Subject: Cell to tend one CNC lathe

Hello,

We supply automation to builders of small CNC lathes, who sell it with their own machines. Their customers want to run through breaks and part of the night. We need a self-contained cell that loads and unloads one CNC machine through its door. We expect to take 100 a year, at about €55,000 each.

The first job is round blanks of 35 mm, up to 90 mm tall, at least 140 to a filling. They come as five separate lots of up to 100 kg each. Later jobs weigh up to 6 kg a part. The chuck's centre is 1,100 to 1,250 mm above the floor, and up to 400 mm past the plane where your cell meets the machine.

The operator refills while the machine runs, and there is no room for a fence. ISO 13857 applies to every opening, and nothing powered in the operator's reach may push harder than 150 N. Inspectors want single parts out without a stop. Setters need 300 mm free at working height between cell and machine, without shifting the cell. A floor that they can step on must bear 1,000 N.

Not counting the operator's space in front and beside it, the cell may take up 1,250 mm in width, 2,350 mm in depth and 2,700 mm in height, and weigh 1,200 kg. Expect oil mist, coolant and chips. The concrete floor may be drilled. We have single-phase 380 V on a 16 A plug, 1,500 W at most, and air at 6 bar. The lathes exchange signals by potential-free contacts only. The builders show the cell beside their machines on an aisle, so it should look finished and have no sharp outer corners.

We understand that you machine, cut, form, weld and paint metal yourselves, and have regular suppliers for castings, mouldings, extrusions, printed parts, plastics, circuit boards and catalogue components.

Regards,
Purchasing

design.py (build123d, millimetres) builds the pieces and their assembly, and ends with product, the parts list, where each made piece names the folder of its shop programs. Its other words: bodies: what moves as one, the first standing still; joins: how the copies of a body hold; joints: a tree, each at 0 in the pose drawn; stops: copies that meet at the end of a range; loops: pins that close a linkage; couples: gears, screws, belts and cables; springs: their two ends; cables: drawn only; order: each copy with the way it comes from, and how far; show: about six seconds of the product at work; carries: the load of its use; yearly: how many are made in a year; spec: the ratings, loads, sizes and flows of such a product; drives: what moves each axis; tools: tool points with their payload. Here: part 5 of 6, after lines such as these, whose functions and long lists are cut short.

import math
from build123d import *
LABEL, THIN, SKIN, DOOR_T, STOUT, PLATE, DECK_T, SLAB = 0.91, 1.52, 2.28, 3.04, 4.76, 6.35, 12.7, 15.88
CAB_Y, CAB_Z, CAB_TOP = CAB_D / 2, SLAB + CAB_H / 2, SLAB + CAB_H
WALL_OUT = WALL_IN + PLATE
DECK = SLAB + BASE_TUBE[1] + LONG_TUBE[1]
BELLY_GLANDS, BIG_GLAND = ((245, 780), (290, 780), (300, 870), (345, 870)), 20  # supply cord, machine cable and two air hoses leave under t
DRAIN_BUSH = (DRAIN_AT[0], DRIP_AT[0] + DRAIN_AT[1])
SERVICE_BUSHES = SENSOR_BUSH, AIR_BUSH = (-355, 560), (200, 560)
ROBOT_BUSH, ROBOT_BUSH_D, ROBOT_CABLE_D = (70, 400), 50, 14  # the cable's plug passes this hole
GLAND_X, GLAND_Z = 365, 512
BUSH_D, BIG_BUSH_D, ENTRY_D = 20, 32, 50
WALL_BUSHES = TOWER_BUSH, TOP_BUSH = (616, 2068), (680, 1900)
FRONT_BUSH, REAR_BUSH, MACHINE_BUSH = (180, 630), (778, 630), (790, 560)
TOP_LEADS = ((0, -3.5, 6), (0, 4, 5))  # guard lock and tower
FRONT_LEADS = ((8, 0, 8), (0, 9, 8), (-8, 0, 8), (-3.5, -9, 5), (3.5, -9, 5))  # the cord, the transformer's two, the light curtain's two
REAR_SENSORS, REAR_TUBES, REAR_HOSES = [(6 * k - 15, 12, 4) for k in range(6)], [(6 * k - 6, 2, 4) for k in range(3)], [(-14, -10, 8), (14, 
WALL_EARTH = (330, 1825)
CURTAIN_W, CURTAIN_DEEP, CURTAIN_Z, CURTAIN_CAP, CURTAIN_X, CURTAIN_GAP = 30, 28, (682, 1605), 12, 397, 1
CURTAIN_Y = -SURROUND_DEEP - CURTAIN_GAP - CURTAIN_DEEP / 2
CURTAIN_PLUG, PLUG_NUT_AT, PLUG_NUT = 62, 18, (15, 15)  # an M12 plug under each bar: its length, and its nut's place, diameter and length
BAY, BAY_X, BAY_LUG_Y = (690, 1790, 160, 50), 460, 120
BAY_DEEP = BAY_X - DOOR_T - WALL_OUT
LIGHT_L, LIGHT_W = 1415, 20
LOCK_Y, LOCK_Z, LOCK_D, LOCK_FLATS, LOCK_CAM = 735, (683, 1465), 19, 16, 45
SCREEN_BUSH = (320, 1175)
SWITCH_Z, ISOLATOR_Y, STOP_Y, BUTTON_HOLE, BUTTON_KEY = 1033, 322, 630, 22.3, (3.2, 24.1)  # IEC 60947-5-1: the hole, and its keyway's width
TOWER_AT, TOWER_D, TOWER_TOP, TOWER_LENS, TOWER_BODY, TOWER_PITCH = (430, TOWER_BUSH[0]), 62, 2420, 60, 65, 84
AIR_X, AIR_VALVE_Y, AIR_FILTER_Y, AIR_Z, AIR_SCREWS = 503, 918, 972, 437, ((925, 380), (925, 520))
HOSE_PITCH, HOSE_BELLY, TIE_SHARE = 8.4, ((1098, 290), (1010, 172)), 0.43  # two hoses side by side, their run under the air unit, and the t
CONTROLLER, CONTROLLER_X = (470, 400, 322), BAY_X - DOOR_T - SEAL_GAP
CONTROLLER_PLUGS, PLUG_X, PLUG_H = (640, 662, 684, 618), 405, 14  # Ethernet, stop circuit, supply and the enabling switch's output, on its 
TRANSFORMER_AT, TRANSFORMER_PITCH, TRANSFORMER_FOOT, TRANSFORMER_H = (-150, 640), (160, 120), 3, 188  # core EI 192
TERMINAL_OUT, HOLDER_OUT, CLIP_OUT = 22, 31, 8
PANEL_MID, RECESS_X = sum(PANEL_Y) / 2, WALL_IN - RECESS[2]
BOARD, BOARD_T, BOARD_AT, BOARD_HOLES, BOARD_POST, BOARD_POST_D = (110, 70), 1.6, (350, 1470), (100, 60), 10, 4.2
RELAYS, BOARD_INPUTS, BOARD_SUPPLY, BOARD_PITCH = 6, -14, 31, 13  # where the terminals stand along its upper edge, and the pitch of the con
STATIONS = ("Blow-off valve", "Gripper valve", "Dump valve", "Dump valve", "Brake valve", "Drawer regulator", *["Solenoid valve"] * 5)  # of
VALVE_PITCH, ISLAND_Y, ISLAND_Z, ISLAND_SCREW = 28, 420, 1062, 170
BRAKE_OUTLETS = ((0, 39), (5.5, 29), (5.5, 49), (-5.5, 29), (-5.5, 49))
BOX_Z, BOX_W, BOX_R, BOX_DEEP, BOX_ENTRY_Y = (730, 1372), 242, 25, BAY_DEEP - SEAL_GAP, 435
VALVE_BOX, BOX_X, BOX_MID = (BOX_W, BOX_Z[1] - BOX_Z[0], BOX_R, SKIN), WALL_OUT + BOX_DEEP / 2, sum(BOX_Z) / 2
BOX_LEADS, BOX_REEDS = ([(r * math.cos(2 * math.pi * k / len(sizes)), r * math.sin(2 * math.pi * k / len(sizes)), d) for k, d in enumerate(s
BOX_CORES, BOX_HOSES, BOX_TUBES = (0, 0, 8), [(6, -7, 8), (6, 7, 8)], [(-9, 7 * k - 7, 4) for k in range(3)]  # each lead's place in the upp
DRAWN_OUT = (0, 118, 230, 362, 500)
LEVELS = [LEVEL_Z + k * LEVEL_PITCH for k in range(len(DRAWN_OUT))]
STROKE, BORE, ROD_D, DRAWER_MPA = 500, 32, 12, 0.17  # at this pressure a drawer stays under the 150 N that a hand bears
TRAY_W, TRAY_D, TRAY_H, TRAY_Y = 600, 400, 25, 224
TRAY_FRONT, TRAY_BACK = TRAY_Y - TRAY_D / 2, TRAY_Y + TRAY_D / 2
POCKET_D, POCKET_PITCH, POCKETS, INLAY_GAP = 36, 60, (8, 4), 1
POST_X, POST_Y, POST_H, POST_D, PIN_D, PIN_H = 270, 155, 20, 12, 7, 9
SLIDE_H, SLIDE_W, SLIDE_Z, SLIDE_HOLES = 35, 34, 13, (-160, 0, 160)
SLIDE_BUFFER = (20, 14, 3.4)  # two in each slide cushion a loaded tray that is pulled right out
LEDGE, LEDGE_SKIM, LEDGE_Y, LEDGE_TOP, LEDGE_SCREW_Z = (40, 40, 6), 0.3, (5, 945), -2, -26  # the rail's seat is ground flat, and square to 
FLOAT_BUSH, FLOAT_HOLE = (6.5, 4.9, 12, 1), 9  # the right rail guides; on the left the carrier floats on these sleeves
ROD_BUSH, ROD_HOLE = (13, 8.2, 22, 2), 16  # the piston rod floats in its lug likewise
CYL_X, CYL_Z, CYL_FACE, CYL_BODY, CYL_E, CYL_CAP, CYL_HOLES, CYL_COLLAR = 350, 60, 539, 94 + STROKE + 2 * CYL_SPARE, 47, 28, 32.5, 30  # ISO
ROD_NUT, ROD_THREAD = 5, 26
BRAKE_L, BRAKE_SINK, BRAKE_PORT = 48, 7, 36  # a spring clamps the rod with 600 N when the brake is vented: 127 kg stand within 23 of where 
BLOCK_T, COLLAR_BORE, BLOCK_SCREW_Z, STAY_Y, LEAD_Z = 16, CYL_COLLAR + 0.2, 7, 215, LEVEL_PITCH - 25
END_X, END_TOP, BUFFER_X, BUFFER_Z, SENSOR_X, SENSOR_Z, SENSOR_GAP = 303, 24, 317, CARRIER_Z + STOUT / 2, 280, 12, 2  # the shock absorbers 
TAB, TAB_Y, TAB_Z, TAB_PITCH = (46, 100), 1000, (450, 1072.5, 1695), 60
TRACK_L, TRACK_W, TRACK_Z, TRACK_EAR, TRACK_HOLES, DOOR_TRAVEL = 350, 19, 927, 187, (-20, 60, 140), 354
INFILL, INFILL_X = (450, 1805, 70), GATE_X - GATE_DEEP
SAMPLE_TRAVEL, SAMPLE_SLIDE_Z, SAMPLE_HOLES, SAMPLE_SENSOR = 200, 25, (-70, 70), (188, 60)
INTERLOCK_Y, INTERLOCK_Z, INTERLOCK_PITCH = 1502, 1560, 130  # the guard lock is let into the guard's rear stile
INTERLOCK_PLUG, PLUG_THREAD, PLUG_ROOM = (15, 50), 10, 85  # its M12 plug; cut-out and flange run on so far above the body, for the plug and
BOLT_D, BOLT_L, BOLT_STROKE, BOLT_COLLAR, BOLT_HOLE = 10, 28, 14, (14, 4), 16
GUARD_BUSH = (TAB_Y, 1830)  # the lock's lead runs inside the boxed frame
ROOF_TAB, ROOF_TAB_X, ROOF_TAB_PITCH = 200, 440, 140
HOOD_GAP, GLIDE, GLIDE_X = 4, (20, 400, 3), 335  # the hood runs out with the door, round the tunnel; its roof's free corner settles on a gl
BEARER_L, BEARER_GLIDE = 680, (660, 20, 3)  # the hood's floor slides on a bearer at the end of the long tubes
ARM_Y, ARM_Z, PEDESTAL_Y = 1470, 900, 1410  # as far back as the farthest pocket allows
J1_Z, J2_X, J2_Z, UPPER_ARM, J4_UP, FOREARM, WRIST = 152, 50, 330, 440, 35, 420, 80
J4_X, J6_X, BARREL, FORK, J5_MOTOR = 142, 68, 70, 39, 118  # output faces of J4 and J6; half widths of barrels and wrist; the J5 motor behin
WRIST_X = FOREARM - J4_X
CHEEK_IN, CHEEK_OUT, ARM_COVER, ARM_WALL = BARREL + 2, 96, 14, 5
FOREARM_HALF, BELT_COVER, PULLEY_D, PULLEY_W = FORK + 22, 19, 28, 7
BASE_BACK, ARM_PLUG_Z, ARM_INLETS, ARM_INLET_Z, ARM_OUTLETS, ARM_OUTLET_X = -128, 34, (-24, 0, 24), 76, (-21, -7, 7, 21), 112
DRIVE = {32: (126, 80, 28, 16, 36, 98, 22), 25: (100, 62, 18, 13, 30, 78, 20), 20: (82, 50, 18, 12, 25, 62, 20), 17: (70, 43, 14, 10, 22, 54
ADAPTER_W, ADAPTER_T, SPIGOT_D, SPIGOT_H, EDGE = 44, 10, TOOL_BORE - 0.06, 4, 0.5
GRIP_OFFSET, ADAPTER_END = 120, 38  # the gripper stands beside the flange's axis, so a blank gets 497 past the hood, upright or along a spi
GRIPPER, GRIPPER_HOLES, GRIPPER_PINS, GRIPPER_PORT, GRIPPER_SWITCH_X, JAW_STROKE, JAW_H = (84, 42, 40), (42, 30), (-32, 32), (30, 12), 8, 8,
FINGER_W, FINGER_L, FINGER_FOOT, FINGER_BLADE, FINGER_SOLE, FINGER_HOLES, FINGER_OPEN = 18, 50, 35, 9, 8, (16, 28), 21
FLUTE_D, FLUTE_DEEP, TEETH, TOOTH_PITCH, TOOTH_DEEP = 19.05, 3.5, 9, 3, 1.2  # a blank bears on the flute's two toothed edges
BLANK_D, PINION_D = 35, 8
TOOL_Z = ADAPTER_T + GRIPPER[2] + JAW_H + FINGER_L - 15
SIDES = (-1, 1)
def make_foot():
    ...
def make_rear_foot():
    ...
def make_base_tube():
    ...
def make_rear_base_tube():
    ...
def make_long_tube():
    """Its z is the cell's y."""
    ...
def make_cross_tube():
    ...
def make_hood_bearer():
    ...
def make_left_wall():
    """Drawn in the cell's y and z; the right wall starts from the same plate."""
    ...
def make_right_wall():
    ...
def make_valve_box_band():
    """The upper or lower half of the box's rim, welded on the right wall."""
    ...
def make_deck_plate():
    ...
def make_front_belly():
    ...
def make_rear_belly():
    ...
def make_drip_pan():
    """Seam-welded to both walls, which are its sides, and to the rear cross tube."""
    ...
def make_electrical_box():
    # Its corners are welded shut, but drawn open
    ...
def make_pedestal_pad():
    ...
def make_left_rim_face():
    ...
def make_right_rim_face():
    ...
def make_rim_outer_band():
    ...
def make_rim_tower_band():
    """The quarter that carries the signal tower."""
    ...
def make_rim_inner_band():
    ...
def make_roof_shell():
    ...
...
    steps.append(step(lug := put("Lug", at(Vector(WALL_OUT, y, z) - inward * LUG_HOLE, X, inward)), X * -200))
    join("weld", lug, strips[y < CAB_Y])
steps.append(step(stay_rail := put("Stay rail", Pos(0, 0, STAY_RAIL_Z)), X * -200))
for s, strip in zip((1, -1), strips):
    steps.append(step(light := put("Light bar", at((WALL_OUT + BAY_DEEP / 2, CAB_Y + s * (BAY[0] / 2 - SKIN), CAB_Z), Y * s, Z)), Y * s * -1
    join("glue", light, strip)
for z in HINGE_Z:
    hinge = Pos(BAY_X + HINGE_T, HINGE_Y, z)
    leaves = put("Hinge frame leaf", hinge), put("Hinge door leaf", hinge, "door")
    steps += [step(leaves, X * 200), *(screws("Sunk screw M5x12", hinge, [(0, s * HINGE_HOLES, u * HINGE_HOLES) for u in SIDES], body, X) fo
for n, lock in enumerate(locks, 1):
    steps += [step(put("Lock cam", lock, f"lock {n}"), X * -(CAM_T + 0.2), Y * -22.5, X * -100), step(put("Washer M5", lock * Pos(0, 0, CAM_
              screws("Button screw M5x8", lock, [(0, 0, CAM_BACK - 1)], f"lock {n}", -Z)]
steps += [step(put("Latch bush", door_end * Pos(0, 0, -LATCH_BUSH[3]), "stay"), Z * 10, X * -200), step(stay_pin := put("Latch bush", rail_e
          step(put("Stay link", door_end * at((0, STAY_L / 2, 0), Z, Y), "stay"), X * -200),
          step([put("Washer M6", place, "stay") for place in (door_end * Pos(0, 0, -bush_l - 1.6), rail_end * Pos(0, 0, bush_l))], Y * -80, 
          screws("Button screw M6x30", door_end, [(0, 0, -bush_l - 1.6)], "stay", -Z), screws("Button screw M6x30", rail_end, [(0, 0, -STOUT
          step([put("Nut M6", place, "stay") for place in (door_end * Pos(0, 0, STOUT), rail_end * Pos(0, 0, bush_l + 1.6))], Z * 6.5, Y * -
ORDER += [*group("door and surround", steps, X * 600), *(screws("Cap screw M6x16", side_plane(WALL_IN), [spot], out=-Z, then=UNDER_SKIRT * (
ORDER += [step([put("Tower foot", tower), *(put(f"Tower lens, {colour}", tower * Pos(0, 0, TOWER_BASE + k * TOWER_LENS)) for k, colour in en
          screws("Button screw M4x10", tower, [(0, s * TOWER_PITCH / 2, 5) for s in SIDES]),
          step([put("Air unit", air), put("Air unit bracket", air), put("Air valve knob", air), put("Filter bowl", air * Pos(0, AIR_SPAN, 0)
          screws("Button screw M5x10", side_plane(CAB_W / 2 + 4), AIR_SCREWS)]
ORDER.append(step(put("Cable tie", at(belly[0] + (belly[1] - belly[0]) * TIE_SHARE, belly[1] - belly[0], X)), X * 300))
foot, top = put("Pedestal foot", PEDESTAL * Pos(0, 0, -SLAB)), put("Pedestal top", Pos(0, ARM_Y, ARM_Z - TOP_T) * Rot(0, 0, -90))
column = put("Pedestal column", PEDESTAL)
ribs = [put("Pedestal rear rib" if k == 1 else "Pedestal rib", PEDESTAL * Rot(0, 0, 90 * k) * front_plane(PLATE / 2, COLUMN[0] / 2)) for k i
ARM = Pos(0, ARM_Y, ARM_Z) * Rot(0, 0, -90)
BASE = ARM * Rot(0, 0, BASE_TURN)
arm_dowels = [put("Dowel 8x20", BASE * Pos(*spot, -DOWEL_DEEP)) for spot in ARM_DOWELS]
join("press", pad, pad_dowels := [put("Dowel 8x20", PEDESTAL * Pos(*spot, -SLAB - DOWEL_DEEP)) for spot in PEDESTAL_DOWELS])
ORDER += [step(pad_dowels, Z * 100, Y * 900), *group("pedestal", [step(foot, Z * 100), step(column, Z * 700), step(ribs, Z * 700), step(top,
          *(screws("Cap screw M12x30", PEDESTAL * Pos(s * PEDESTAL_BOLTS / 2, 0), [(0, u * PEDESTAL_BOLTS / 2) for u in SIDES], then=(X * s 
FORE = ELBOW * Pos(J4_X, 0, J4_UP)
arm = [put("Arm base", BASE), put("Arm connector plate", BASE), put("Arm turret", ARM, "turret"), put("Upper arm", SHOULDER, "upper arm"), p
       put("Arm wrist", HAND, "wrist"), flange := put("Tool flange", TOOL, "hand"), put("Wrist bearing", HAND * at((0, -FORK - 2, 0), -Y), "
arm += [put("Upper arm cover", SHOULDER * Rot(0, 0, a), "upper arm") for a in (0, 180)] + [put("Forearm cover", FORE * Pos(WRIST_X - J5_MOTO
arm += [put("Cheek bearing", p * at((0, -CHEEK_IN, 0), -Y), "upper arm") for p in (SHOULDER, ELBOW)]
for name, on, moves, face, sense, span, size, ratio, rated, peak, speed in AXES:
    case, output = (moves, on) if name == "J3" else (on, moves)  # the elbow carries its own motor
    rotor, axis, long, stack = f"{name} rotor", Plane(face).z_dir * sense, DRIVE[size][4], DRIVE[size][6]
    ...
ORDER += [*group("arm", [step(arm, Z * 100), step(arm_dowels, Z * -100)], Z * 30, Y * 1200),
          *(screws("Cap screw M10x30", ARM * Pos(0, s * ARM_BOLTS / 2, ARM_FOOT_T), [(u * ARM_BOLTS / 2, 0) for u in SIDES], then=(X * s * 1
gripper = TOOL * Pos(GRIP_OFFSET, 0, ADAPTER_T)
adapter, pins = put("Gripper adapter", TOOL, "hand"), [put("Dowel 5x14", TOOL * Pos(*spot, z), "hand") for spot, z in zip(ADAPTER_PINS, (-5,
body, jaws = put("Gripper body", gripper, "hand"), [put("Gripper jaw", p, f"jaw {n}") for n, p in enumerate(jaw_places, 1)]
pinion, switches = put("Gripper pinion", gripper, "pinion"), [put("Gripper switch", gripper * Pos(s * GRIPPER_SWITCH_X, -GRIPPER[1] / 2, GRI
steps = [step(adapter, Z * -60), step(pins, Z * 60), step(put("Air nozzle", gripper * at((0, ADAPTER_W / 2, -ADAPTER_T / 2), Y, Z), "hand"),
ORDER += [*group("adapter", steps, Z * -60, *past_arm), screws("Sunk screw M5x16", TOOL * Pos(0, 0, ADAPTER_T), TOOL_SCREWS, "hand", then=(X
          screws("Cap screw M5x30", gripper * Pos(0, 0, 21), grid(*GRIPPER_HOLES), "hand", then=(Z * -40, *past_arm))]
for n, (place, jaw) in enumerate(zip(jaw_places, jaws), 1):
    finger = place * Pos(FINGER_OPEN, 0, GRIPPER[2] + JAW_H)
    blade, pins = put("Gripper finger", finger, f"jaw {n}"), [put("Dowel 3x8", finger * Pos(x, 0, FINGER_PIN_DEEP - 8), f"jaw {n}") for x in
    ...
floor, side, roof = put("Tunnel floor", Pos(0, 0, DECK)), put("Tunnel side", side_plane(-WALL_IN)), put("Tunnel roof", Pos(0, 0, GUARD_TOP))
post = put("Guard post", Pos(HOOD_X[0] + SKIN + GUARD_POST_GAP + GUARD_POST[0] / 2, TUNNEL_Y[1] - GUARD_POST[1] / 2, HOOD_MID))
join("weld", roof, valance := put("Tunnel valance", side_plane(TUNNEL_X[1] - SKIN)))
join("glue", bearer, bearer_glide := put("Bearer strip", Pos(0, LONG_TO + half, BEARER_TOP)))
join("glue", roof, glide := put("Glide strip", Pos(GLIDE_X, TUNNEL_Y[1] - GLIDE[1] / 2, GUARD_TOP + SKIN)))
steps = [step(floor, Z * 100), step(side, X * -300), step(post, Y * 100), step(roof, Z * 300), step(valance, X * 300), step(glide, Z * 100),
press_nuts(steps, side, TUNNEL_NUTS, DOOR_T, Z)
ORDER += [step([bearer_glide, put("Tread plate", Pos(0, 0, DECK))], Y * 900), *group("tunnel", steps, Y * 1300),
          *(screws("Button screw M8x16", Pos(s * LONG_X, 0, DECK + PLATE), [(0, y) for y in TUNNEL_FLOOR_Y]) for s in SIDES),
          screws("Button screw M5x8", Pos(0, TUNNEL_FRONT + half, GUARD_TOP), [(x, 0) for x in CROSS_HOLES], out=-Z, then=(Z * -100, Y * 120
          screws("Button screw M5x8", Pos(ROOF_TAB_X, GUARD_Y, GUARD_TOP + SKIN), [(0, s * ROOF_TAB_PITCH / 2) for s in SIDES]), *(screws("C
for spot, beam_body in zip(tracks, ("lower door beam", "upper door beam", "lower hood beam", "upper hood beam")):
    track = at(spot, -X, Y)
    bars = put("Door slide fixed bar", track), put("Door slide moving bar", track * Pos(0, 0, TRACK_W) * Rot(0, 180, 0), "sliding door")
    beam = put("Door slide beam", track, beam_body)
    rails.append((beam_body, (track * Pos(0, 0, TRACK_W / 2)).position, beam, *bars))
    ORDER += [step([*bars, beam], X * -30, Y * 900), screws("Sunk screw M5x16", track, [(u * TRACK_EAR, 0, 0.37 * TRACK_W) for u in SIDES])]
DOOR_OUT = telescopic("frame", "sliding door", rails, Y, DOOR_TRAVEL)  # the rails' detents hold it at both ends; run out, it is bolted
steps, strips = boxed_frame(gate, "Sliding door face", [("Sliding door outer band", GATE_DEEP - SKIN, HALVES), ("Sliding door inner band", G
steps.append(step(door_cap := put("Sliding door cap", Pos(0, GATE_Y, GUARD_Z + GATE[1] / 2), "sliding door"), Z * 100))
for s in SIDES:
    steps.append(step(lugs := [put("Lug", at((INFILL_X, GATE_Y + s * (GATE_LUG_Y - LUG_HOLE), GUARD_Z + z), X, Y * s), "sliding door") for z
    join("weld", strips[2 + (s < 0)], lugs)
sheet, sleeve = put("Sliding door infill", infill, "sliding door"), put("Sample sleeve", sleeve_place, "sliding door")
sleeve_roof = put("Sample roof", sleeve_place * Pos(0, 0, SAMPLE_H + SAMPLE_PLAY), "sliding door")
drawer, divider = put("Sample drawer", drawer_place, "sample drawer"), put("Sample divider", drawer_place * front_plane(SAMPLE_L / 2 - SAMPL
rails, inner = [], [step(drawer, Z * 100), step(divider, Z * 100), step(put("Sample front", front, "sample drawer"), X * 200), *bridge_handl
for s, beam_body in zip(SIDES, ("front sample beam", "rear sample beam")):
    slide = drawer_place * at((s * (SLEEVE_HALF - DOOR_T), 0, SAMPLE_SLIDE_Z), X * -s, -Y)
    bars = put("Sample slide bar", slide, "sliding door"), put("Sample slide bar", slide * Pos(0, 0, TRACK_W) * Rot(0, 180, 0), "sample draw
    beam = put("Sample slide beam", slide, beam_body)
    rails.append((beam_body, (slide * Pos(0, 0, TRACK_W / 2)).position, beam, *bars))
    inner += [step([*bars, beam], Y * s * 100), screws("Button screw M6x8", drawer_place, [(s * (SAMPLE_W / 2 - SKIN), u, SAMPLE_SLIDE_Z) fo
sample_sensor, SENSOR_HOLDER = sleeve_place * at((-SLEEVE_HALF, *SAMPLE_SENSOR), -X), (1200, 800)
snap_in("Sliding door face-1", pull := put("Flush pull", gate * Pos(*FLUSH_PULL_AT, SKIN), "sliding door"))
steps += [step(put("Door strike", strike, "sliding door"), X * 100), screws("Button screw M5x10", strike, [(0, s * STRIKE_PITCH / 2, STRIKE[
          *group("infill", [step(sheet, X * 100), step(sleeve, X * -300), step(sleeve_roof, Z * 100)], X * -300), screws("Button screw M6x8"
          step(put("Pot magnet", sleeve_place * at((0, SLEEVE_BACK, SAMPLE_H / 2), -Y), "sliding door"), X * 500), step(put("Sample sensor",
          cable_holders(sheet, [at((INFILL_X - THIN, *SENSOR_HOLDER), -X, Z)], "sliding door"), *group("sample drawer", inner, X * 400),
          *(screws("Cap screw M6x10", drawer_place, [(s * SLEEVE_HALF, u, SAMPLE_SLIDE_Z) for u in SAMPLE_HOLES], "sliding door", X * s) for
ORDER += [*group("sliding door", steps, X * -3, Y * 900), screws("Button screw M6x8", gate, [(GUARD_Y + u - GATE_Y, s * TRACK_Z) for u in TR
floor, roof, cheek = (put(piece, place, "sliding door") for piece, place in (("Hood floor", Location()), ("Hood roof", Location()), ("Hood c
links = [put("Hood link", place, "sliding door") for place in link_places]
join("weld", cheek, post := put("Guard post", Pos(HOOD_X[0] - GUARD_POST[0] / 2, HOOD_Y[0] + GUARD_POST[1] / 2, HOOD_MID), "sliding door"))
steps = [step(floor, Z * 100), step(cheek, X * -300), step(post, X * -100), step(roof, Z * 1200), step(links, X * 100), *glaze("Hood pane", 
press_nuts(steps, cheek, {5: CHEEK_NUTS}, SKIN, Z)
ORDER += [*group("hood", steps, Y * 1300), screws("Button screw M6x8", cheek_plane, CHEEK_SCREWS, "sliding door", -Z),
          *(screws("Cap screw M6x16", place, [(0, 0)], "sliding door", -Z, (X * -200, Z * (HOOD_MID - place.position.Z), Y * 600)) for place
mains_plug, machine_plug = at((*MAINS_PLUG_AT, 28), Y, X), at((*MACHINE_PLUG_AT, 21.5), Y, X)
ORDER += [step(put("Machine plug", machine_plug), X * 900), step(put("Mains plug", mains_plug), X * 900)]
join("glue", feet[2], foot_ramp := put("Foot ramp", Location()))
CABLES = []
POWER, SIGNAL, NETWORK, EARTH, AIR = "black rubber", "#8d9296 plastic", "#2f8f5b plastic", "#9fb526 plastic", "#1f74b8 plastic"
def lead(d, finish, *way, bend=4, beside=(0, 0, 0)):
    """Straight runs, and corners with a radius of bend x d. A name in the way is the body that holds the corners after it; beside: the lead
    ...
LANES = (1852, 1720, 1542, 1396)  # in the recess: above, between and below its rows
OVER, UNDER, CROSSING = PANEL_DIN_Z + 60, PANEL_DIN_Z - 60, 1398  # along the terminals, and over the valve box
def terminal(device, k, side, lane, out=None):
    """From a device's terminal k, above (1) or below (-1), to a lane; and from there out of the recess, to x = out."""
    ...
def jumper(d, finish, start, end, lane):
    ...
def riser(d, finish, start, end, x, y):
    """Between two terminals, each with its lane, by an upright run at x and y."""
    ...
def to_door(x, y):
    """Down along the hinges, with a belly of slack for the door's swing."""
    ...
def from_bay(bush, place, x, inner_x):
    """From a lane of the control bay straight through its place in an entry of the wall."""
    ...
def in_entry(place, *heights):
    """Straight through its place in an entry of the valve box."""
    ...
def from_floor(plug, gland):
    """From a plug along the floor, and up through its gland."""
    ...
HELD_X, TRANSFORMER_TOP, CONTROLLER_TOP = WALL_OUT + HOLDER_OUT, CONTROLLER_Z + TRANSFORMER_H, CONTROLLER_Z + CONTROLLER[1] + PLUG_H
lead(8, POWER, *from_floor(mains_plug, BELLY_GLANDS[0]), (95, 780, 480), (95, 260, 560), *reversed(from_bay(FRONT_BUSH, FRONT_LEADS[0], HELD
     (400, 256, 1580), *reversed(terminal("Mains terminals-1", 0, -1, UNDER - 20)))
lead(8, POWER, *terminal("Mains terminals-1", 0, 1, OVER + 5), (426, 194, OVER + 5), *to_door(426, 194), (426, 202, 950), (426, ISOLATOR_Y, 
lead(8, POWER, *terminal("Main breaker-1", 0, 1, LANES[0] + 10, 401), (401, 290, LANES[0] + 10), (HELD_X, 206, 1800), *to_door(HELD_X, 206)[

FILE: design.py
for start, place, x, over in ((terminal("Main breaker-1", 0, -1, LANES[1] - 4, 420), FRONT_LEADS[1], TRANSFORMER_AT[0] - 25, OVER + 22), (terminal("Branch breakers-1", 1, -1, LANES[1] - 4, 410), FRONT_LEADS[2], TRANSFORMER_AT[0] + 25, OVER + 66)):
    y, out = FRONT_BUSH[0] + place[0], start[-1][0]
    lead(8, POWER, *start, (out, 496, LANES[1] - 4), (out, 496, over), (420, y, over), *from_bay(FRONT_BUSH, place, 420, x), (x, TRANSFORMER_AT[1], 560), (x, TRANSFORMER_AT[1], TRANSFORMER_TOP))
jumper(4, POWER, ("Branch breakers-1", 2, -1), ("Power supply-1", 0, 1), LANES[1] + 6)
lead(3, EARTH, *terminal("Mains terminals-1", 6, 1, OVER + 14), (WALL_OUT + 2.9, WALL_EARTH[0] - 38, WALL_EARTH[1]), (WALL_OUT + 2.9, WALL_EARTH[0] - 20, WALL_EARTH[1]))
lead(3, EARTH, *terminal("Mains terminals-1", 4, 1, OVER - 8), (430, 226, OVER - 8), (430, 226, 1560), (430, 305, 1450), "door", (418, 245, 1345), *(DOOR_EARTH + Vector(0, 2.9, u) for u in (50, 20)))
for d, finish, start, y, plug_y in ((7, POWER, ("Branch breakers-1", 0, 1, LANES[0] + 8), 786, CONTROLLER_PLUGS[2]), (7, SIGNAL, ("Safety controller-1", 15, -1, LANES[2] + 4), 778, CONTROLLER_PLUGS[1]),
                                    (5, NETWORK, ("Ethernet switch-1", 4, -1, LANES[2] - 5), 770, CONTROLLER_PLUGS[0])):
    lead(d, finish, *terminal(*start, PLUG_X), (PLUG_X, y, start[3]), (PLUG_X, y, 1330), (PLUG_X, y - 70, 1240), (PLUG_X, y - 70, 830), (PLUG_X, plug_y, 740), (PLUG_X, plug_y, CONTROLLER_TOP))

# ---- 24 V, the stop circuit and the network
for k, (d, start) in enumerate(((4, ("Power supply-1", 5, 1, LANES[1] - 8)), (3, ("Ethernet switch-1", 2, 1, LANES[1] - 13)), (4, ("Safety controller-1", 15, 1, LANES[1] - 18)), (4, ("Contactor-2", 1, -1, LANES[1] + 14)))):
    riser(d, SIGNAL, start, ("Signal terminals-1", 28 - k, 1, OVER + 5 * k), 400 + 5 * k, 484)
for k, (d, start) in enumerate(((3, ("PLC-1", 0, 1, LANES[2] - 12)), (8, ("PLC-1", 8, 1, LANES[2] + 2)))):
    riser(d, SIGNAL, start, ("Signal terminals-1", 29 - 2 * k, -1, UNDER - 8 * k), 410, 494 + 8 * k)
jumper(2.5, SIGNAL, ("Safety controller-1", 12, 1), ("Contactor-1", 3, -1), LANES[1] + 16)
jumper(2.5, SIGNAL, ("Safety controller-1", 13, 1), ("Contactor-2", 3, -1), LANES[1] + 12)
jumper(4, SIGNAL, ("Contactor-1", 0, 1), ("Contactor-2", 0, 1), LANES[0])
riser(3, SIGNAL, ("Contactor-2", 3, 1, LANES[0]), ("PLC-1", 30, 1, LANES[2] - 12), RECESS_X + SKIN + TERMINAL_OUT, 784)
jumper(5, NETWORK, ("Ethernet switch-1", 0, -1), ("PLC-1", 27, 1), LANES[2] + 4)
jumper(2.5, SIGNAL, ("Safety controller-1", 14, 1), ("Guard relay-1", 0, -1), LANES[1] + 9)
jumper(3, SIGNAL, ("Contactor-2", 2, 1), ("Guard relay-1", 0, 1), LANES[0] - 4)

# ---- Teaching: the pendant's enabling switch, from the controller to the enabling relay; and that relay's contacts, across the guard relay's for the hand's coils
start, plug_y = terminal("Enabling relay-1", 0, -1, LANES[3], WALL_OUT + 5), CONTROLLER_PLUGS[3]
x, y, _ = start[-1]
lead(4, SIGNAL, *start, (x, y, 860), (x, plug_y, 780), (PLUG_X, plug_y, 730), (PLUG_X, plug_y, CONTROLLER_TOP))
riser(4, SIGNAL, ("Enabling relay-1", 1, -1, LANES[3]), ("Guard relay-1", 2, -1, LANES[1] - 10), 360, 775)

# ---- The machine: its guard circuit, the relays with their supply from the guard relay, and the cable to its plug
riser(4, SIGNAL, ("Guard relay-1", 2, 1, LANES[0] + 3), ("Signal terminals-1", 23, 1, OVER + 20), 420, 484)
PLUG_OUT, BOARD_TOP, BOARD_LOW = WALL_OUT + BOARD_POST + BOARD_T + 4, BOARD_AT[1] + BOARD[1] / 2 - 1, BOARD_AT[1] - BOARD[1] / 2 + 1
lead(3, SIGNAL, *terminal("Guard relay-1", 1, -1, LANES[1] + 2, PLUG_OUT), (PLUG_OUT, 512, LANES[1] + 2), (PLUG_OUT, 512, 1566), *((PLUG_OUT, BOARD_AT[0] + BOARD_SUPPLY, z) for z in (1566, BOARD_TOP)))
lead(6, SIGNAL, *terminal("PLC-1", 14, 1, LANES[2] + 12, PLUG_OUT), (PLUG_OUT, BOARD_AT[0] + BOARD_INPUTS, LANES[2] + 12), (PLUG_OUT, BOARD_AT[0] + BOARD_INPUTS, BOARD_TOP))
for k in range(RELAYS):
    y, low = BOARD_AT[0] + (k - (RELAYS - 1) / 2) * BOARD_PITCH, BOARD_LOW - 16 - 3.2 * k
    lead(3, SIGNAL, (PLUG_OUT, y, BOARD_LOW), (PLUG_OUT, y, low), (PLUG_OUT, 268 + 3.2 * k, low), (PLUG_OUT, 268 + 3.2 * k, 1560), *reversed(terminal("Signal terminals-1", k, -1, UNDER - 10)))
lead(12, SIGNAL, *from_floor(machine_plug, BELLY_GLANDS[1]), *reversed(from_bay(MACHINE_BUSH, (0, 0), 427, BELLY_GLANDS[1][0])), (420, MACHINE_BUSH[0] + 14, 680), (420, MACHINE_BUSH[0] + 14, CROSSING + 22), (420, 470, CROSSING + 22),
     (420, 470, 1570), *reversed(terminal("Signal terminals-1", 24, -1, UNDER - 20)))

# ---- The valve island: a multi-core lead from the PLC, one from the safety controller to each dump valve and the brake valve, the supply of the hand's coils from guard relay and enabling relay, and the pressure switch
BOX_UNDER, BOX_OVER, MANIFOLD_X = BOX_Z[1] - 40, BOX_Z[1] + 45, WALL_OUT + 10


def to_island(place, start, *way, drop=()):
    """From a terminal down through the valve box's upper entry; drop: the y and z at which it first steps down past the terminals."""
    x, lane = BOX_X + place[0], start[3]
    lead(place[2], SIGNAL, *terminal(*start, x), *((x, drop[0], z) for z in (lane, *drop[1:]) if drop), *in_entry(place, drop[1] if drop else lane, BOX_UNDER), *way)


def to_coil(k, station):
    """Down behind the coils, to one of them."""
    x, y, z = (VALVE_AT[station] * Pos(0, 4.5 * k - 47.5, 26)).position
    return [(MANIFOLD_X, y, BOX_UNDER - 60), (MANIFOLD_X, y, z), (x, y, z)]


to_island(BOX_CORES, ("PLC-1", 4, 1, LANES[2] + 6), *((MANIFOLD_X, ISLAND_Y, ISLAND_Z + ISLAND_SCREW + h) for h in (45, 10)))
for k in range(3):
    to_island(BOX_LEADS[k], ("Safety controller-1", 5 + k, -1, LANES[2] - 2 - 5 * k), *to_coil(k + 1, STATIONS.index("Dump valve") + k))
to_island(BOX_LEADS[3], ("Guard relay-1", 2, -1, LANES[1] + 7), *to_coil(0, STATIONS.index("Gripper valve")), drop=(518, 1572))
to_island(BOX_LEADS[4], ("PLC-1", 10, 1, LANES[2] - 8), *((MANIFOLD_X, ISLAND_Y + 45, z) for z in (BOX_UNDER - 60, ISLAND_Z - ISLAND_SCREW - 10)))

# ---- Door, curtain, guard and lamps
lead(4, SIGNAL, *terminal("Safety controller-1", 0, -1, LANES[2] + 18, 424), (424, 222, LANES[2] + 18), *to_door(424, 222)[1:], (424, 264, 1060),
     *((BAY_X - DOOR_T - CLIP_OUT, *spot) for spot in ((264, 1000), (264, CLIP_Z), (STOP_Y, CLIP_Z), (STOP_Y, 930))), (430, STOP_Y, 980), (430, STOP_Y, SWITCH_Z - 21))
for finish, start, x, y, dz in ((NETWORK, terminal("Ethernet switch-1", 2, -1, LANES[2] + 12, 430), 430, 212, 4), (SIGNAL, terminal("Signal terminals-1", 6, -1, UNDER - 20), 428, 222, -4)):
    lead(5, finish, *start, (x, y, start[-1][2]), *to_door(x, y)[1:-1], (x, y + 8, SCREEN_BUSH[1] + dz), *((u, SCREEN_BUSH[0], SCREEN_BUSH[1] + dz) for u in (426, BAY_X)))

for s, k, place in zip(SIDES, (2, 3), FRONT_LEADS[3:]):
    y, z, lane = FRONT_BUSH[0] + place[0], FRONT_BUSH[1] + place[1], LANES[2] - 10 + 3 * s
    lead(5, POWER, (s * CURTAIN_X, CURTAIN_Y, CURTAIN_Z[0] - CURTAIN_PLUG), (s * CURTAIN_X, CURTAIN_Y, 575), (s * (GLAND_X + 8), -62, GLAND_Z + 4), (s * GLAND_X, -26, GLAND_Z), (s * GLAND_X, 90, GLAND_Z), (s * 60 + 230, y, z - 50 * (s < 0)),
         *reversed(from_bay(FRONT_BUSH, place, 408, 350)), (408, y, lane), *reversed(terminal("Safety controller-1", k, -1, lane, 408)), bend=5)
IN_GUARD = [(ROOF_TAB_X, *spot) for spot in ((INTERLOCK_Y, lock_plug.position.Z + INTERLOCK_PLUG[1]), (INTERLOCK_Y, 1930), (1430, 2008), (1070, 2008), (TAB_Y, 1930), GUARD_BUSH)]  # round the outside of the bends, which leaves 100 to draw the lock out
lead(6, SIGNAL, *IN_GUARD, (360, *GUARD_BUSH), (360, 900, TOP_BUSH[1] + TOP_LEADS[0][1]), *reversed(from_bay(TOP_BUSH, TOP_LEADS[0], 412, 360)), (414, TOP_BUSH[0], 1846), (414, 522, 1846), (414, 522, LANES[1] - 20),
     *reversed(terminal("Safety controller-1", 2, 1, LANES[1] - 20, 414)))
lead(5, POWER, (*TOWER_AT, CAB_TOP), (*TOWER_AT, TOWER_BUSH[1]), (356, *TOWER_BUSH), *reversed(from_bay(TOP_BUSH, TOP_LEADS[1], 421, 356)), (421, TOP_BUSH[0], 1860), (421, 440, 1860),
     *reversed(terminal("Signal terminals-1", 20, 1, OVER + 10)))
for s, k in zip(SIDES, (2, 22)):
    x, bar_y, top = WALL_OUT + BAY_DEEP / 2, CAB_Y + s * (BAY[0] / 2 - SKIN - 4), CAB_Z + LIGHT_L / 2 + 7.5
    lead(4, SIGNAL, (x, bar_y, top), (x, bar_y, top + 18), (398, bar_y - s * 30, top + 30), (398, bar_y - s * 90, 1884), *([(398, 470, 1884)] * (s > 0)), *reversed(terminal("Signal terminals-1", k, 1, OVER + 60)))

# ---- Each level: two tubes and two reed switches at its cylinder, a tube to its brake, and its tray sensor
def outlet(station, z, x=0):
    """The mouth of a valve's port."""
    return (VALVE_AT[station] * Pos(x, 42, z)).position


def sensor_run(n):
    """From the rear entry up the bay, and across to the terminals."""
    x, y, z = 402, 460 + 4.2 * n, CROSSING - 6 + 4.2 * n
    return [*reversed(from_bay(REAR_BUSH, REAR_SENSORS[n], x + 2, 200)), (x, REAR_BUSH[0] + REAR_SENSORS[n][0], z), (x, y, z), (x, y, 1580), *reversed(terminal("Signal terminals-1", 18 + n, -1, UNDER - 10))]


for n, z in enumerate(LEVELS):
    port_z, tube_z, lane = z + CYL_Z + CYL_E / 2 + 11, z + LEAD_Z - 3.5, 532 + 12 * n
    for s, out, port, stretch in zip((1, -1), (31, 47), CYL_PORTS, (-CYL_CAP - 20, CYL_CAP + 20 - CYL_BODY)):
        start, y = outlet(STATIONS.index("Solenoid valve") + n, out), CAB_Y + 3.2 * s
        lead(6, AIR, start, (start.X, lane, start.Z), (start.X, lane, tube_z), (start.X, y, tube_z), (CYL_X + 22, y, tube_z), (CYL_X, y, port_z), (CYL_X, CYL_FACE + port - 17 * s, port_z), bend=3.3)
        way = 2 * n + (s < 0)
        reed_y, reed_z, y, over, rise = CYL_FACE + stretch - 14 * s, z + CYL_Z + CYL_E / 2 - 3, CAB_Y + 4.2 * s, z + LEAD_Z + 4.2, 508 + 3.2 * way
        up = ([(MANIFOLD_X + 4, y, over), (MANIFOLD_X + 4, rise, over), (MANIFOLD_X + 4, rise, BOX_UNDER - 70), *in_entry(BOX_REEDS[way], BOX_UNDER)] if over < BOX_UNDER else
              [(BOX_X + BOX_REEDS[way][0], y, over), *in_entry(BOX_REEDS[way], over)])
        lead(3, POWER, (CYL_X, reed_y, reed_z), (CYL_X, reed_y - 14 * s, reed_z + 1), (CYL_X - 8, reed_y - 26 * s, reed_z + 24), (CYL_X + 8, y, over), *up, *in_entry(BOX_REEDS[way], 1570),
             *reversed(terminal("Signal terminals-1", 7 + way, -1, UNDER)))
    start, over, brake_y = outlet(STATIONS.index("Brake valve"), *reversed(BRAKE_OUTLETS[n])), z + LEAD_Z + 2, CYL_FACE + BLOCK_T + BRAKE_PORT - 17
    lead(4, AIR, start, (start.X, lane - 6, start.Z), (WALL_OUT + 39, lane - 6, over), (WALL_OUT + 39, CAB_Y, over), (CYL_X + 12, CAB_Y, over), (CYL_X + 12, CYL_FACE, over), (CYL_X, brake_y - 14, port_z), (CYL_X, brake_y, port_z), bend=3.3)
    x, y, top = SENSOR_BUSH[0] + 6 * math.cos(n * 2 * math.pi / len(LEVELS)), 1005 + 5 * n, SENSOR_BUSH[1] + 6 * math.sin(n * 2 * math.pi / len(LEVELS))
    lead(4, POWER, (-SENSOR_X, TRAY_BACK + STROKE + SENSOR_GAP + 50, z + SENSOR_Z), (-SENSOR_X, y, z + SENSOR_Z), (x, y, z - 40), (x, y, top), (x, 860 + 5 * n, top), *sensor_run(n))
start, loop_x = (sample_sensor * Pos(0, 0, 50 + SENSOR_GAP - TRACK_W - DOOR_T)).position, INFILL_X - THIN - HOLDER_OUT
lead(4, POWER, "sliding door", start, (start.X, SENSOR_HOLDER[0], start.Z), (loop_x, SENSOR_HOLDER[0], 950), (loop_x, SENSOR_HOLDER[0], 330), "frame", (loop_x, 1060, 330), (loop_x, 1060, AIR_BUSH[1] + 7), (AIR_BUSH[0], 1010, AIR_BUSH[1] + 7),
     (AIR_BUSH[0], 900, AIR_BUSH[1] + 7), *sensor_run(len(LEVELS)))  # it hangs in a loop for the door's travel

# ---- Air from the service unit, under the cabinet's corner, to the valves; and the drip pan's hose
def to_box(rear, place, z):
    """From the rear entry under the valve box, at this height, to below its place in the lower entry."""
    x = BOX_X + place[0]
    return [*reversed(from_bay(REAR_BUSH, rear, x, 320)), (x, REAR_BUSH[0] + rear[0], z), *in_entry(place, z, BOX_Z[0] - 1)]


for s, gland, rear, place in zip(SIDES, BELLY_GLANDS[2:], REAR_HOSES, BOX_HOSES):
    x = AIR_X + HOSE_PITCH / 2 * s
    lead(8, AIR, (x, AIR_FILTER_Y + 36, AIR_Z), (x, 1058, AIR_Z), *((x, *spot) for spot in HOSE_BELLY), (x - 10, 938, 148 - 4 * s), (gland[0] + 25, 938, 125), (*gland, 125), (*gland, REAR_BUSH[1] - 130),
         *to_box(rear, place, 690 + 5 * s), *in_entry(place, ISLAND_Z - ISLAND_SCREW - 30), bend=9)
lead(10, AIR, (drain * Pos(0, 0, SKIN - 30)).position, (*DRAIN_BUSH, 500), (*DRAIN_BUSH, DECK - 60))


# ---- The arm's cable, and its harness through the hollow joints
def in_arm(*way):
    """Points in the foot's frame, and after a link's name in the arm's."""
    foot = next((k for k, item in enumerate(way) if isinstance(item, str)), len(way))
    return [item if isinstance(item, str) else ((BASE if k < foot else ARM) * Pos(*item)).position for k, item in enumerate(way)]


plug = in_arm((BASE_BACK - 20, 0, ARM_PLUG_Z - 17))[0]
lead(ROBOT_CABLE_D, POWER, (CONTROLLER_X - CONTROLLER[2] - PLUG_H, ROBOT_PLUG_Y, ROBOT_BUSH[1]), (ROBOT_BUSH[0], ROBOT_PLUG_Y, ROBOT_BUSH[1]), (ROBOT_BUSH[0], 1030, ROBOT_BUSH[1]), (plug.X, 1130, ROBOT_BUSH[1]),
     (plug.X, plug.Y, ROBOT_BUSH[1]), plug)
ELBOW_Z, FORE_X = J2_Z + UPPER_ARM, J2_X + J4_X
FORE_Z, HUB_Y = ELBOW_Z + J4_UP, -CHEEK_OUT
TO_J2 = [(BASE_BACK, 0, ARM_PLUG_Z - 2), (0, 0, ARM_PLUG_Z - 2), (0, 0, 50), "turret", (0, 0, 190), (38, -44, 250)]
TO_J3 = [*TO_J2, (J2_X, -44, J2_Z), "upper arm", (J2_X, HUB_Y, J2_Z), (J2_X, HUB_Y, ELBOW_Z), "elbow"]
TO_WRIST = [*TO_J3, (J2_X, -42, ELBOW_Z), (J2_X + 32, -42, FORE_Z), (J2_X + 32, 0, FORE_Z), "forearm"]
MOTOR_X = FORE_X + WRIST_X - J5_MOTOR
CORE = [(4.2 * math.cos(a), 4.2 * math.sin(a)) for a in (math.radians(60 * k) for k in range(6))]
for d, way, (u, v) in ((5, [(BASE_BACK, 22, ARM_PLUG_Z), (-95, 22, ARM_PLUG_Z), (-75, 10, 62), (-DRIVE[32][5] / 2, 0, 62)], (0, 0)),
                       (5, [*TO_J2, (J2_X - 12, -42, J2_Z - 30), (J2_X - 12, -29, J2_Z - 30)], (-9, 0)),
                       (5, [*TO_J3, (J2_X, -58, ELBOW_Z), (J2_X - 20, -38, ELBOW_Z), (J2_X - 20, -21, ELBOW_Z)], (0, 9)),
                       (4, [*TO_J3, (J2_X, -48, ELBOW_Z), (J2_X + 30, -24, FORE_Z - 4), (J2_X + 54, -18, FORE_Z - 4)], (0, -9)),
                       (4, [*TO_WRIST, (FORE_X + 60, 0, FORE_Z), (FORE_X + 100, FORK - 13, FORE_Z), (MOTOR_X - DRIVE[17][5] / 2, FORK - 13, FORE_Z)], CORE[0]),
                       (4, [*TO_WRIST, (FORE_X + 60, 0, FORE_Z), (MOTOR_X, -24, FORE_Z), (MOTOR_X, -FOREARM_HALF - 8, FORE_Z), (FORE_X + WRIST_X, -FOREARM_HALF - 8, FORE_Z), "wrist", (FORE_X + WRIST_X, -DRIVE[17][5] / 2, FORE_Z)], CORE[1])):
    lead(d, POWER, *in_arm(*way), beside=(0, v, u))


def to_hand(finish, way, place, outlet_y, port, side):
    """Through the arm with the harness to an outlet on the forearm, and from there to a port on that side of the gripper."""
    socket, beside = FORE * Pos(ARM_OUTLET_X, outlet_y, 0), Vector(0, place[1], place[0])
    points = in_arm(*way, *TO_WRIST[1:], (FORE_X + 60, 0, FORE_Z))
    lead(4, finish, *(point - beside for point in points[:len(way) - 1]), *points[len(way) - 1:], beside=beside)
    CABLES[-1]["through"] += [["forearm", [round(c, 1) for c in (socket * Pos(0, 0, h)).position], [0, 0, 1]] for h in (34, 52)]
    # From the forearm to the hand these are spiral leads, which follow J5 and J6; they are drawn straight
    lead(4, finish, "forearm", *((socket * Pos(*p)).position for p in ((0, 0, 52), (0, 0, 85), (130, 20, 95), (170, 60, 95))),
         "hand", *((gripper * Pos(*p)).position for p in ((port[0], side * 75, -70), (port[0], side * 70, port[2]), port)), bend=6)


HAND_PORTS = [(s * GRIPPER_PORT[0], GRIPPER[1] / 2 + 10, GRIPPER_PORT[1]) for s in SIDES]
HAND_PORTS.insert(1, (0, ADAPTER_W / 2 + 16, -ADAPTER_T / 2))
for k, (inlet_y, outlet_y, port, place) in enumerate(zip(ARM_INLETS, ARM_OUTLETS, HAND_PORTS, CORE[2:])):
    start, x, y = outlet(STATIONS.index("Blow-off valve" if k == 1 else "Gripper valve"), (31, 31, 47)[k]), BOX_X + BOX_TUBES[k][0], 505 + 5 * k
    inlet, lane = in_arm((BASE_BACK - 16, inlet_y, ARM_INLET_Z))[0], AIR_BUSH[0] + 5 * (k - 1)
    lead(4, AIR, start, (start.X, y, start.Z), (x, y, 860), (x, y, 805), *in_entry(BOX_TUBES[k], 760), *reversed(to_box(REAR_TUBES[k], BOX_TUBES[k], 695 + 5 * k)), (lane, 880, AIR_BUSH[1]),
         (lane, inlet.Y, AIR_BUSH[1]), (lane, inlet.Y, inlet.Z), inlet)
    to_hand(AIR, [(BASE_BACK - 16, inlet_y, ARM_INLET_Z), (-105, inlet_y, ARM_INLET_Z), (-70, 0, ARM_PLUG_Z - 2)], place, outlet_y, port, 1)
to_hand(POWER, TO_WRIST[:1], CORE[5], ARM_OUTLETS[3], (GRIPPER_SWITCH_X, -GRIPPER[1] / 2, 10), -1)
lead(2.5, POWER, "hand", *((gripper * Pos(s * GRIPPER_SWITCH_X, -GRIPPER[1] / 2 - out, 16)).position for s, out in ((-1, 0), (-1, 12), (1, 12), (1, 0))), bend=3)


def reach(radius, z):
    """J2, J3 and J5 that bring the wrist's centre there, with the hand hanging."""
    dx, dz, link = radius - J2_X, z - ARM_Z - J2_Z, math.hypot(FOREARM, J4_UP)
    span = math.hypot(dx, dz)
    j2 = 90 - math.degrees(math.atan2(dz, dx) + math.acos((UPPER_ARM**2 + span**2 - link**2) / (2 * UPPER_ARM * span)))
    j3 = math.degrees(math.acos((UPPER_ARM**2 + link**2 - span**2) / (2 * UPPER_ARM * link)) - math.atan2(J4_UP, FOREARM)) - 90
    return {"J2": round(j2, 1), "J3": round(j3, 1), "J5": round(j2 - j3, 1)}


PICK_X, PICK_Y, PICK_Z = POCKET_PITCH / 2, ARM_Y - TRAY_Y - STROKE - POCKET_PITCH / 2, LEVELS[-1] + TRAY_H + 25 + TOOL_Z + WRIST
PICK, FOLDED, AT_CHUCK = math.hypot(PICK_X, PICK_Y) - GRIP_OFFSET, (285, 1640), (890, 1200)
GRIP = FINGER_OPEN - math.sqrt(BLANK_D**2 / 4 - FLUTE_DEEP * (FLUTE_D - FLUTE_DEEP))
SHOW = [{"move": DOOR_OUT, "seconds": 0.7},
        {"move": {"guard lock": BOLT_STROKE}, "seconds": 0.15},
        {"move": {"J1": round(math.degrees(math.atan2(PICK_X, PICK_Y)), 1), "J6": 90, **reach(PICK, PICK_Z)}, "seconds": 0.5},
        {"move": {"jaw 1": round(GRIP, 2)}, "seconds": 0.15},
        {"move": reach(PICK, PICK_Z + 120), "seconds": 0.3},
        {"move": {**reach(*FOLDED), "J6": -90}, "seconds": 0.45},
        {"move": {"J1": -180, "carrier 5": -STROKE / 2, "carrier 3": -DRAWN_OUT[2]}, "seconds": 1},
        {"move": {**reach(*AT_CHUCK), "J6": 90, "carrier 5": -STROKE, "carrier 4": STROKE - DRAWN_OUT[3], "carrier 2": -DRAWN_OUT[1]}, "seconds": 1},
        {"move": {"J4": 90, "J5": 0, "latch 1": LATCH_LIFT}, "seconds": 0.3},
        {"move": {"jaw 1": 0, **TRAYS_OUT[0]}, "seconds": 0.8},
        {"move": {**reach(*FOLDED), "J4": 0, "J6": 0, **dict.fromkeys(TRAYS_OUT[0], 0)}, "seconds": 0.8},
        {"move": {"latch 1": 0}, "seconds": 0.1}]

def copies(piece, shape):
    return [place * shape for place in PLACES[piece]]


if __name__ == "__main__":
    assembly = Compound(children=[
        *copies("Foot", make_foot()),  # Foot
        *copies("Rear foot", make_rear_foot()),  # Rear foot
        *copies("Base tube", make_base_tube()),  # Base tube
        *copies("Rear base tube", make_rear_base_tube()),  # Rear base tube
        *copies("Long tube", make_long_tube()),  # Long tube
        *copies("Cross tube", make_cross_tube()),  # Cross tube
        *copies("Hood bearer", make_hood_bearer()),  # Hood bearer
        *copies("Left wall", make_left_wall()),  # Left wall
        *copies("Right wall", make_right_wall()),  # Right wall
        *copies("Valve box band", make_valve_box_band()),  # Valve box band
        *copies("Deck plate", make_deck_plate()),  # Deck plate
        *copies("Front belly", make_front_belly()),  # Front belly
        *copies("Rear belly", make_rear_belly()),  # Rear belly
        *copies("Drip pan", make_drip_pan()),  # Drip pan
        *copies("Electrical box", make_electrical_box()),  # Electrical box
        *copies("Pedestal pad", make_pedestal_pad()),  # Pedestal pad
        *copies("Left rim face", make_left_rim_face()),  # Left rim face
        *copies("Right rim face", make_right_rim_face()),  # Right rim face
        *copies("Rim outer band", make_rim_outer_band()),  # Rim outer band
        *copies("Rim tower band", make_rim_tower_band()),  # Rim tower band
        *copies("Rim inner band", make_rim_inner_band()),  # Rim inner band
        *copies("Roof shell", make_roof_shell()),  # Roof shell
        *copies("Front skirt", make_front_skirt()),  # Front skirt
        *copies("Guard tab", make_guard_tab()),  # Guard tab
        *copies("Left panel", make_left_panel()),  # Left panel
        *copies("Floor pan", make_floor_pan()),  # Floor pan
        *copies("Partition", make_partition()),  # Partition
        *copies("Service panel", make_service_panel()),  # Service panel
        *copies("Service cover", make_service_cover()),  # Service cover
        *copies("Rating plate", make_rating_plate()),  # Rating plate
        *copies("Lug", make_lug()),  # Lug
        *copies("Wall lug", make_lug()),  # Wall lug
        *copies("Surround face", make_surround_face()),  # Surround face
        *copies("Surround outer band", make_surround_outer_band()),  # Surround outer band
        *copies("Surround inner band", make_surround_inner_band()),  # Surround inner band
        *copies("Head pane", make_head_pane()),  # Head pane
        *copies("Sill pane", make_sill_pane()),  # Sill pane
        *copies("Pane ledge", make_pane_ledge()),  # Pane ledge
        *copies("Curtain bracket", make_curtain_bracket()),  # Curtain bracket
        *copies("Door surround face", make_door_surround_face()),  # Door surround face
        *copies("Door surround band", make_door_surround_band()),  # Door surround band
        *copies("Door rebate", make_door_rebate()),  # Door rebate
        *copies("Control door", make_control_door()),  # Control door
        *copies("Door hinge band", make_door_hinge_band()),  # Door hinge band
        *copies("Door lock band", make_door_lock_band()),  # Door lock band
        *copies("Door stiffener", make_door_stiffener()),  # Door stiffener
        *copies("Door edge bar", make_door_edge_bar()),  # Door edge bar
        *copies("Door rib", make_door_rib()),  # Door rib
        *copies("Stay rail", make_stay_rail()),  # Stay rail
        *copies("Stay link", make_stay_link()),  # Stay link
        *copies("Stay lug", make_stay_lug()),  # Stay lug
        *copies("Pendant hook", make_pendant_hook()),  # Pendant hook
        *copies("Name plate", make_name_plate()),  # Name plate
        *copies("Electrical plate", make_electrical_plate()),  # Electrical plate
        *copies("Machine relay board", make_machine_relay_board()),  # Machine relay board
        *copies("Left ledge", make_left_ledge()),  # Left ledge
        *copies("Right ledge", make_right_ledge()),  # Right ledge
        *copies("Left end plate", make_left_end_plate()),  # Left end plate
        *copies("Right end plate", make_right_end_plate()),  # Right end plate
        *copies("Carrier", make_carrier()),  # Carrier
        *copies("Carrier lug", make_carrier_lug()),  # Carrier lug
        *copies("Slide shim", make_slide_shim()),  # Slide shim
        *copies("Tray", make_tray()),  # Tray
        *copies("Tray rib", make_tray_rib()),  # Tray rib
        *copies("Tray latch", make_tray_latch()),  # Tray latch
        *copies("Latch spring", make_latch_spring()),  # Latch spring
        *copies("Latch bush", make_latch_bush()),  # Latch bush
        *copies("Inlay", make_inlay()),  # Inlay
        *copies("Inlay pin", make_inlay_pin()),  # Inlay pin
        *copies("Cylinder block", make_cylinder_block()),  # Cylinder block
        *copies("Guard face", make_guard_face()),  # Guard face
        *copies("Guard back", make_guard_back()),  # Guard back
        *copies("Guard outer band", make_guard_outer_band()),  # Guard outer band
        *copies("Guard inner band", make_guard_inner_band()),  # Guard inner band
        *copies("Guard pane", make_guard_pane()),  # Guard pane
        *copies("Pane bush", make_pane_bush()),  # Pane bush
        *copies("Sliding door face", make_sliding_door_face()),  # Sliding door face
        *copies("Sliding door outer band", make_sliding_door_outer_band()),  # Sliding door outer band
        *copies("Sliding door inner band", make_sliding_door_inner_band()),  # Sliding door inner band
        *copies("Sliding door cap", make_sliding_door_cap()),  # Sliding door cap
        *copies("Sliding door infill", make_sliding_door_infill()),  # Sliding door infill
        *copies("Sample sleeve", make_sample_sleeve()),  # Sample sleeve
        *copies("Sample roof", make_sample_roof()),  # Sample roof
        *copies("Sample drawer", make_sample_drawer()),  # Sample drawer
        *copies("Sample divider", make_sample_divider()),  # Sample divider
        *copies("Sample front", make_sample_front()),  # Sample front
        *copies("Tunnel roof", make_tunnel_roof()),  # Tunnel roof
        *copies("Tunnel valance", make_tunnel_valance()),  # Tunnel valance
        *copies("Tunnel floor", make_tunnel_floor()),  # Tunnel floor
        *copies("Tread plate", make_tread_plate()),  # Tread plate
        *copies("Tunnel side", make_tunnel_side()),  # Tunnel side
        *copies("Guard post", make_guard_post()),  # Guard post
        *copies("Tunnel pane", make_tunnel_pane()),  # Tunnel pane
        *copies("Hood link", make_hood_link()),  # Hood link
        *copies("Hood roof", make_hood_roof()),  # Hood roof
        *copies("Hood floor", make_hood_floor()),  # Hood floor
        *copies("Hood cheek", make_hood_cheek()),  # Hood cheek
        *copies("Hood pane", make_hood_pane()),  # Hood pane
        *copies("Pedestal foot", make_pedestal_foot()),  # Pedestal foot
        *copies("Pedestal column", make_pedestal_column()),  # Pedestal column
        *copies("Pedestal rib", make_pedestal_rib()),  # Pedestal rib
        *copies("Pedestal rear rib", make_pedestal_rear_rib()),  # Pedestal rear rib
        *copies("Pedestal top", make_pedestal_top()),  # Pedestal top
        *copies("Gripper adapter", make_gripper_adapter()),  # Gripper adapter
        *copies("Gripper finger", make_gripper_finger()),  # Gripper finger
        *copies("Profile rail", make_profile_rail()),  # Profile rail
        *copies("Rail carriage", make_rail_carriage()),  # Rail carriage
        *copies("Drawer slide bar", make_slide_bar(TRAY_D, SLIDE_W, SLIDE_HOLES)),  # Drawer slide bar
        *copies("Drawer slide beam", make_slide_beam(TRAY_D, SLIDE_W, TRAY_D, SLIDE_BUFFER[0])),  # Drawer slide beam
        *copies("Drawer slide buffer", make_slide_buffer(TRAY_D, SLIDE_W, TRAY_D)),  # Drawer slide buffer
        *copies("Door slide fixed bar", make_slide_bar(TRACK_L, TRACK_W, (), TRACK_EAR)),  # Door slide fixed bar
        *copies("Door slide moving bar", make_slide_bar(TRACK_L, TRACK_W, [-u for u in TRACK_HOLES])),  # Door slide moving bar

        *copies("Door slide beam", make_slide_beam(TRACK_L, TRACK_W, DOOR_TRAVEL)),  # Door slide beam
        *copies("Sample slide bar", make_slide_bar(SAMPLE_TRAVEL, TRACK_W, SAMPLE_HOLES)),  # Sample slide bar
        *copies("Sample slide beam", make_slide_beam(SAMPLE_TRAVEL, TRACK_W, SAMPLE_TRAVEL)),  # Sample slide beam
        *copies("Cylinder body", make_cylinder_body()),  # Cylinder body
        *copies("Piston rod", make_piston_rod()),  # Piston rod
        *copies("Cylinder switch", make_cylinder_switch()),  # Cylinder switch
        *copies("Flow control", make_flow_control()),  # Flow control
        *copies("Rod brake", make_rod_brake()),  # Rod brake
        *copies("Quick exhaust", make_quick_exhaust()),  # Quick exhaust
        *copies("Home absorber", make_home_absorber()),  # Home absorber
        *copies("Rod nut", make_nut(10, 16, ROD_NUT)),  # Rod nut
        *copies("Rod sleeve", make_flanged_sleeve(ROD_BUSH, 10.2)),  # Rod sleeve
        *copies("Float sleeve", make_flanged_sleeve(FLOAT_BUSH, 4.3)),  # Float sleeve
        *copies("Shock absorber", make_shock_absorber()),  # Shock absorber
        *copies("Tray sensor", make_inductive_sensor(LEDGE_Y[1] + PLATE - TRAY_BACK - STROKE)),  # Tray sensor
        *copies("Sample sensor", make_inductive_sensor(TRACK_W + DOOR_T)),  # Sample sensor
        *copies("Pot magnet", make_pot_magnet()),  # Pot magnet
        *copies("Spacer", make_spacer()),  # Spacer
        *copies("Inlay standoff", make_nut(5, 8, POST_H)),  # Inlay standoff
        *copies("Bridge handle", make_bridge_handle()),  # Bridge handle
        *copies("Bow handle", make_bow_handle()),  # Bow handle
        *copies("Flush pull", make_flush_pull()),  # Flush pull
        *copies("Hinge frame leaf", make_hinge_frame_leaf()),  # Hinge frame leaf
        *copies("Hinge door leaf", make_hinge_door_leaf()),  # Hinge door leaf
        *copies("Lock barrel", make_lock_barrel()),  # Lock barrel
        *copies("Lock plug", make_lock_plug()),  # Lock plug
        *copies("Lock cam", make_lock_cam()),  # Lock cam
        *copies("Lock nut", make_nut(LOCK_D, 23, 4)),  # Lock nut
        *copies("Touch PC", make_touch_pc()),  # Touch PC
        *copies("Touch glass", make_touch_glass()),  # Touch glass
        *copies("Isolator plate", make_isolator_plate()),  # Isolator plate
        *copies("Isolator knob", make_isolator_knob()),  # Isolator knob
        *copies("Isolator contacts", make_contact_block(50, 64, 48)),  # Isolator contacts
        *copies("Emergency stop collar", make_stop_collar()),  # Emergency stop collar
        *copies("Emergency stop head", make_stop_head()),  # Emergency stop head
        *copies("Emergency stop contacts", make_contact_block(32, 42, 44)),  # Emergency stop contacts
        *copies("Light bar", make_light_bar()),  # Light bar
        *copies("Guard lock", make_guard_lock()),  # Guard lock
        *copies("Guard lock bolt", make_guard_lock_bolt()),  # Guard lock bolt
        *copies("Guard lock plug", make_guard_lock_plug()),  # Guard lock plug
        *copies("Door strike", make_door_strike()),  # Door strike
        *copies("Light curtain emitter", make_curtain_bar()),  # Light curtain emitter
        *copies("Light curtain receiver", make_curtain_receiver()),  # Light curtain receiver
        *copies("Light curtain window", make_curtain_window()),  # Light curtain window
        *copies("Curtain plug nut", make_curtain_plug_nut()),  # Curtain plug nut
        *copies("Tower foot", make_tower_foot()),  # Tower foot
        *copies("Tower lens, amber", make_tower_lens()),  # Tower lens, amber
        *copies("Tower lens, green", make_tower_lens()),  # Tower lens, green
        *copies("Tower lens, red", make_tower_lens()),  # Tower lens, red
        *copies("Air unit", make_air_unit()),  # Air unit
        *copies("Air unit bracket", make_air_unit_bracket()),  # Air unit bracket
        *copies("Air valve knob", make_air_valve_knob()),  # Air valve knob
        *copies("Filter bowl", make_filter_bowl()),  # Filter bowl
        *copies("Gauge case", make_gauge_case()),  # Gauge case
        *copies("Gauge dial", make_gauge_dial()),  # Gauge dial
        *copies("Controller case", make_controller_case()),  # Controller case
        *copies("Controller fan", make_controller_fan()),  # Controller fan
        *copies("Fan guard", make_fan_guard()),  # Fan guard
        *copies("Operator panel", make_operator_panel()),  # Operator panel
        *copies("Start button", make_start_button()),  # Start button
        *copies("Controller stop collar", make_controller_stop_collar()),  # Controller stop collar
        *copies("Controller stop head", make_controller_stop_head()),  # Controller stop head
        *copies("Breaker handle", make_breaker_handle()),  # Breaker handle
        *copies("Port cap", make_port_cap()),  # Port cap
        *copies("Controller lock", make_controller_lock()),  # Controller lock
        *copies("Servo amplifier", make_servo_amplifier()),  # Servo amplifier
        *copies("Main board", make_main_board()),  # Main board
        *copies("Transformer", make_transformer()),  # Transformer
        *copies("DIN rail", make_din_rail()),  # DIN rail
        *copies("Main breaker", make_din_device("Main breaker")),  # Main breaker
        *copies("Branch breakers", make_din_device("Branch breakers")),  # Branch breakers
        *copies("Contactor", make_din_device("Contactor")),  # Contactor
        *copies("Guard relay", make_din_device("Guard relay")),  # Guard relay
        *copies("Enabling relay", make_din_device("Enabling relay")),  # Enabling relay
        *copies("Power supply", make_din_device("Power supply")),  # Power supply
        *copies("Mains terminals", make_din_device("Mains terminals")),  # Mains terminals
        *copies("PLC", make_din_device("PLC")),  # PLC
        *copies("Safety controller", make_din_device("Safety controller")),  # Safety controller
        *copies("Ethernet switch", make_din_device("Ethernet switch")),  # Ethernet switch
        *copies("Signal terminals", make_din_device("Signal terminals")),  # Signal terminals
        *copies("Valve manifold", make_valve_manifold()),  # Valve manifold
        *copies("Solenoid valve", make_solenoid_valve()),  # Solenoid valve
        *copies("Gripper valve", make_solenoid_valve()),  # Gripper valve
        *copies("Blow-off valve", make_spring_valve([(0, 31)])),  # Blow-off valve
        *copies("Brake valve", make_spring_valve(BRAKE_OUTLETS)),  # Brake valve
        *copies("Dump valve", make_dump_valve()),  # Dump valve
        *copies("Drawer regulator", make_drawer_regulator()),  # Drawer regulator
        *copies("Pressure switch", make_pressure_switch()),  # Pressure switch
        *copies("Board post", make_board_post()),  # Board post
        *copies("Clinch nut M4", make_clinch_nut(4)),  # Clinch nut M4
        *copies("Clinch nut M5", make_clinch_nut(5)),  # Clinch nut M5
        *copies("Clinch nut M6", make_clinch_nut(6)),  # Clinch nut M6
        *copies("Washer M6", make_washer(6.4, 12, 1.6)),  # Washer M6
        *copies("Black washer M6", make_washer(6.4, 18, 1.6)),  # Black washer M6
        *copies("Washer M10", make_washer(10.5, 20, 2)),  # Washer M10
        *copies("Glide strip", make_strip(GLIDE)),  # Glide strip
        *copies("Bearer strip", make_strip(BEARER_GLIDE)),  # Bearer strip
        *copies("Split cable entry", make_snap_bush(ROBOT_BUSH_D, DOOR_T, ROBOT_CABLE_D + 0.2)),  # Split cable entry
        *copies("Top cable entry", make_cable_entry(BUSH_D, PLATE, TOP_LEADS)),  # Top cable entry
        *copies("Front cable entry", make_cable_entry(BIG_BUSH_D, PLATE, FRONT_LEADS)),  # Front cable entry
        *copies("Rear cable entry", make_cable_entry(ENTRY_D, PLATE, REAR_SENSORS + REAR_TUBES + REAR_HOSES)),  # Rear cable entry
        *copies("Machine cable entry", make_cable_entry(BIG_BUSH_D, PLATE, [(0, 0, 12)])),  # Machine cable entry
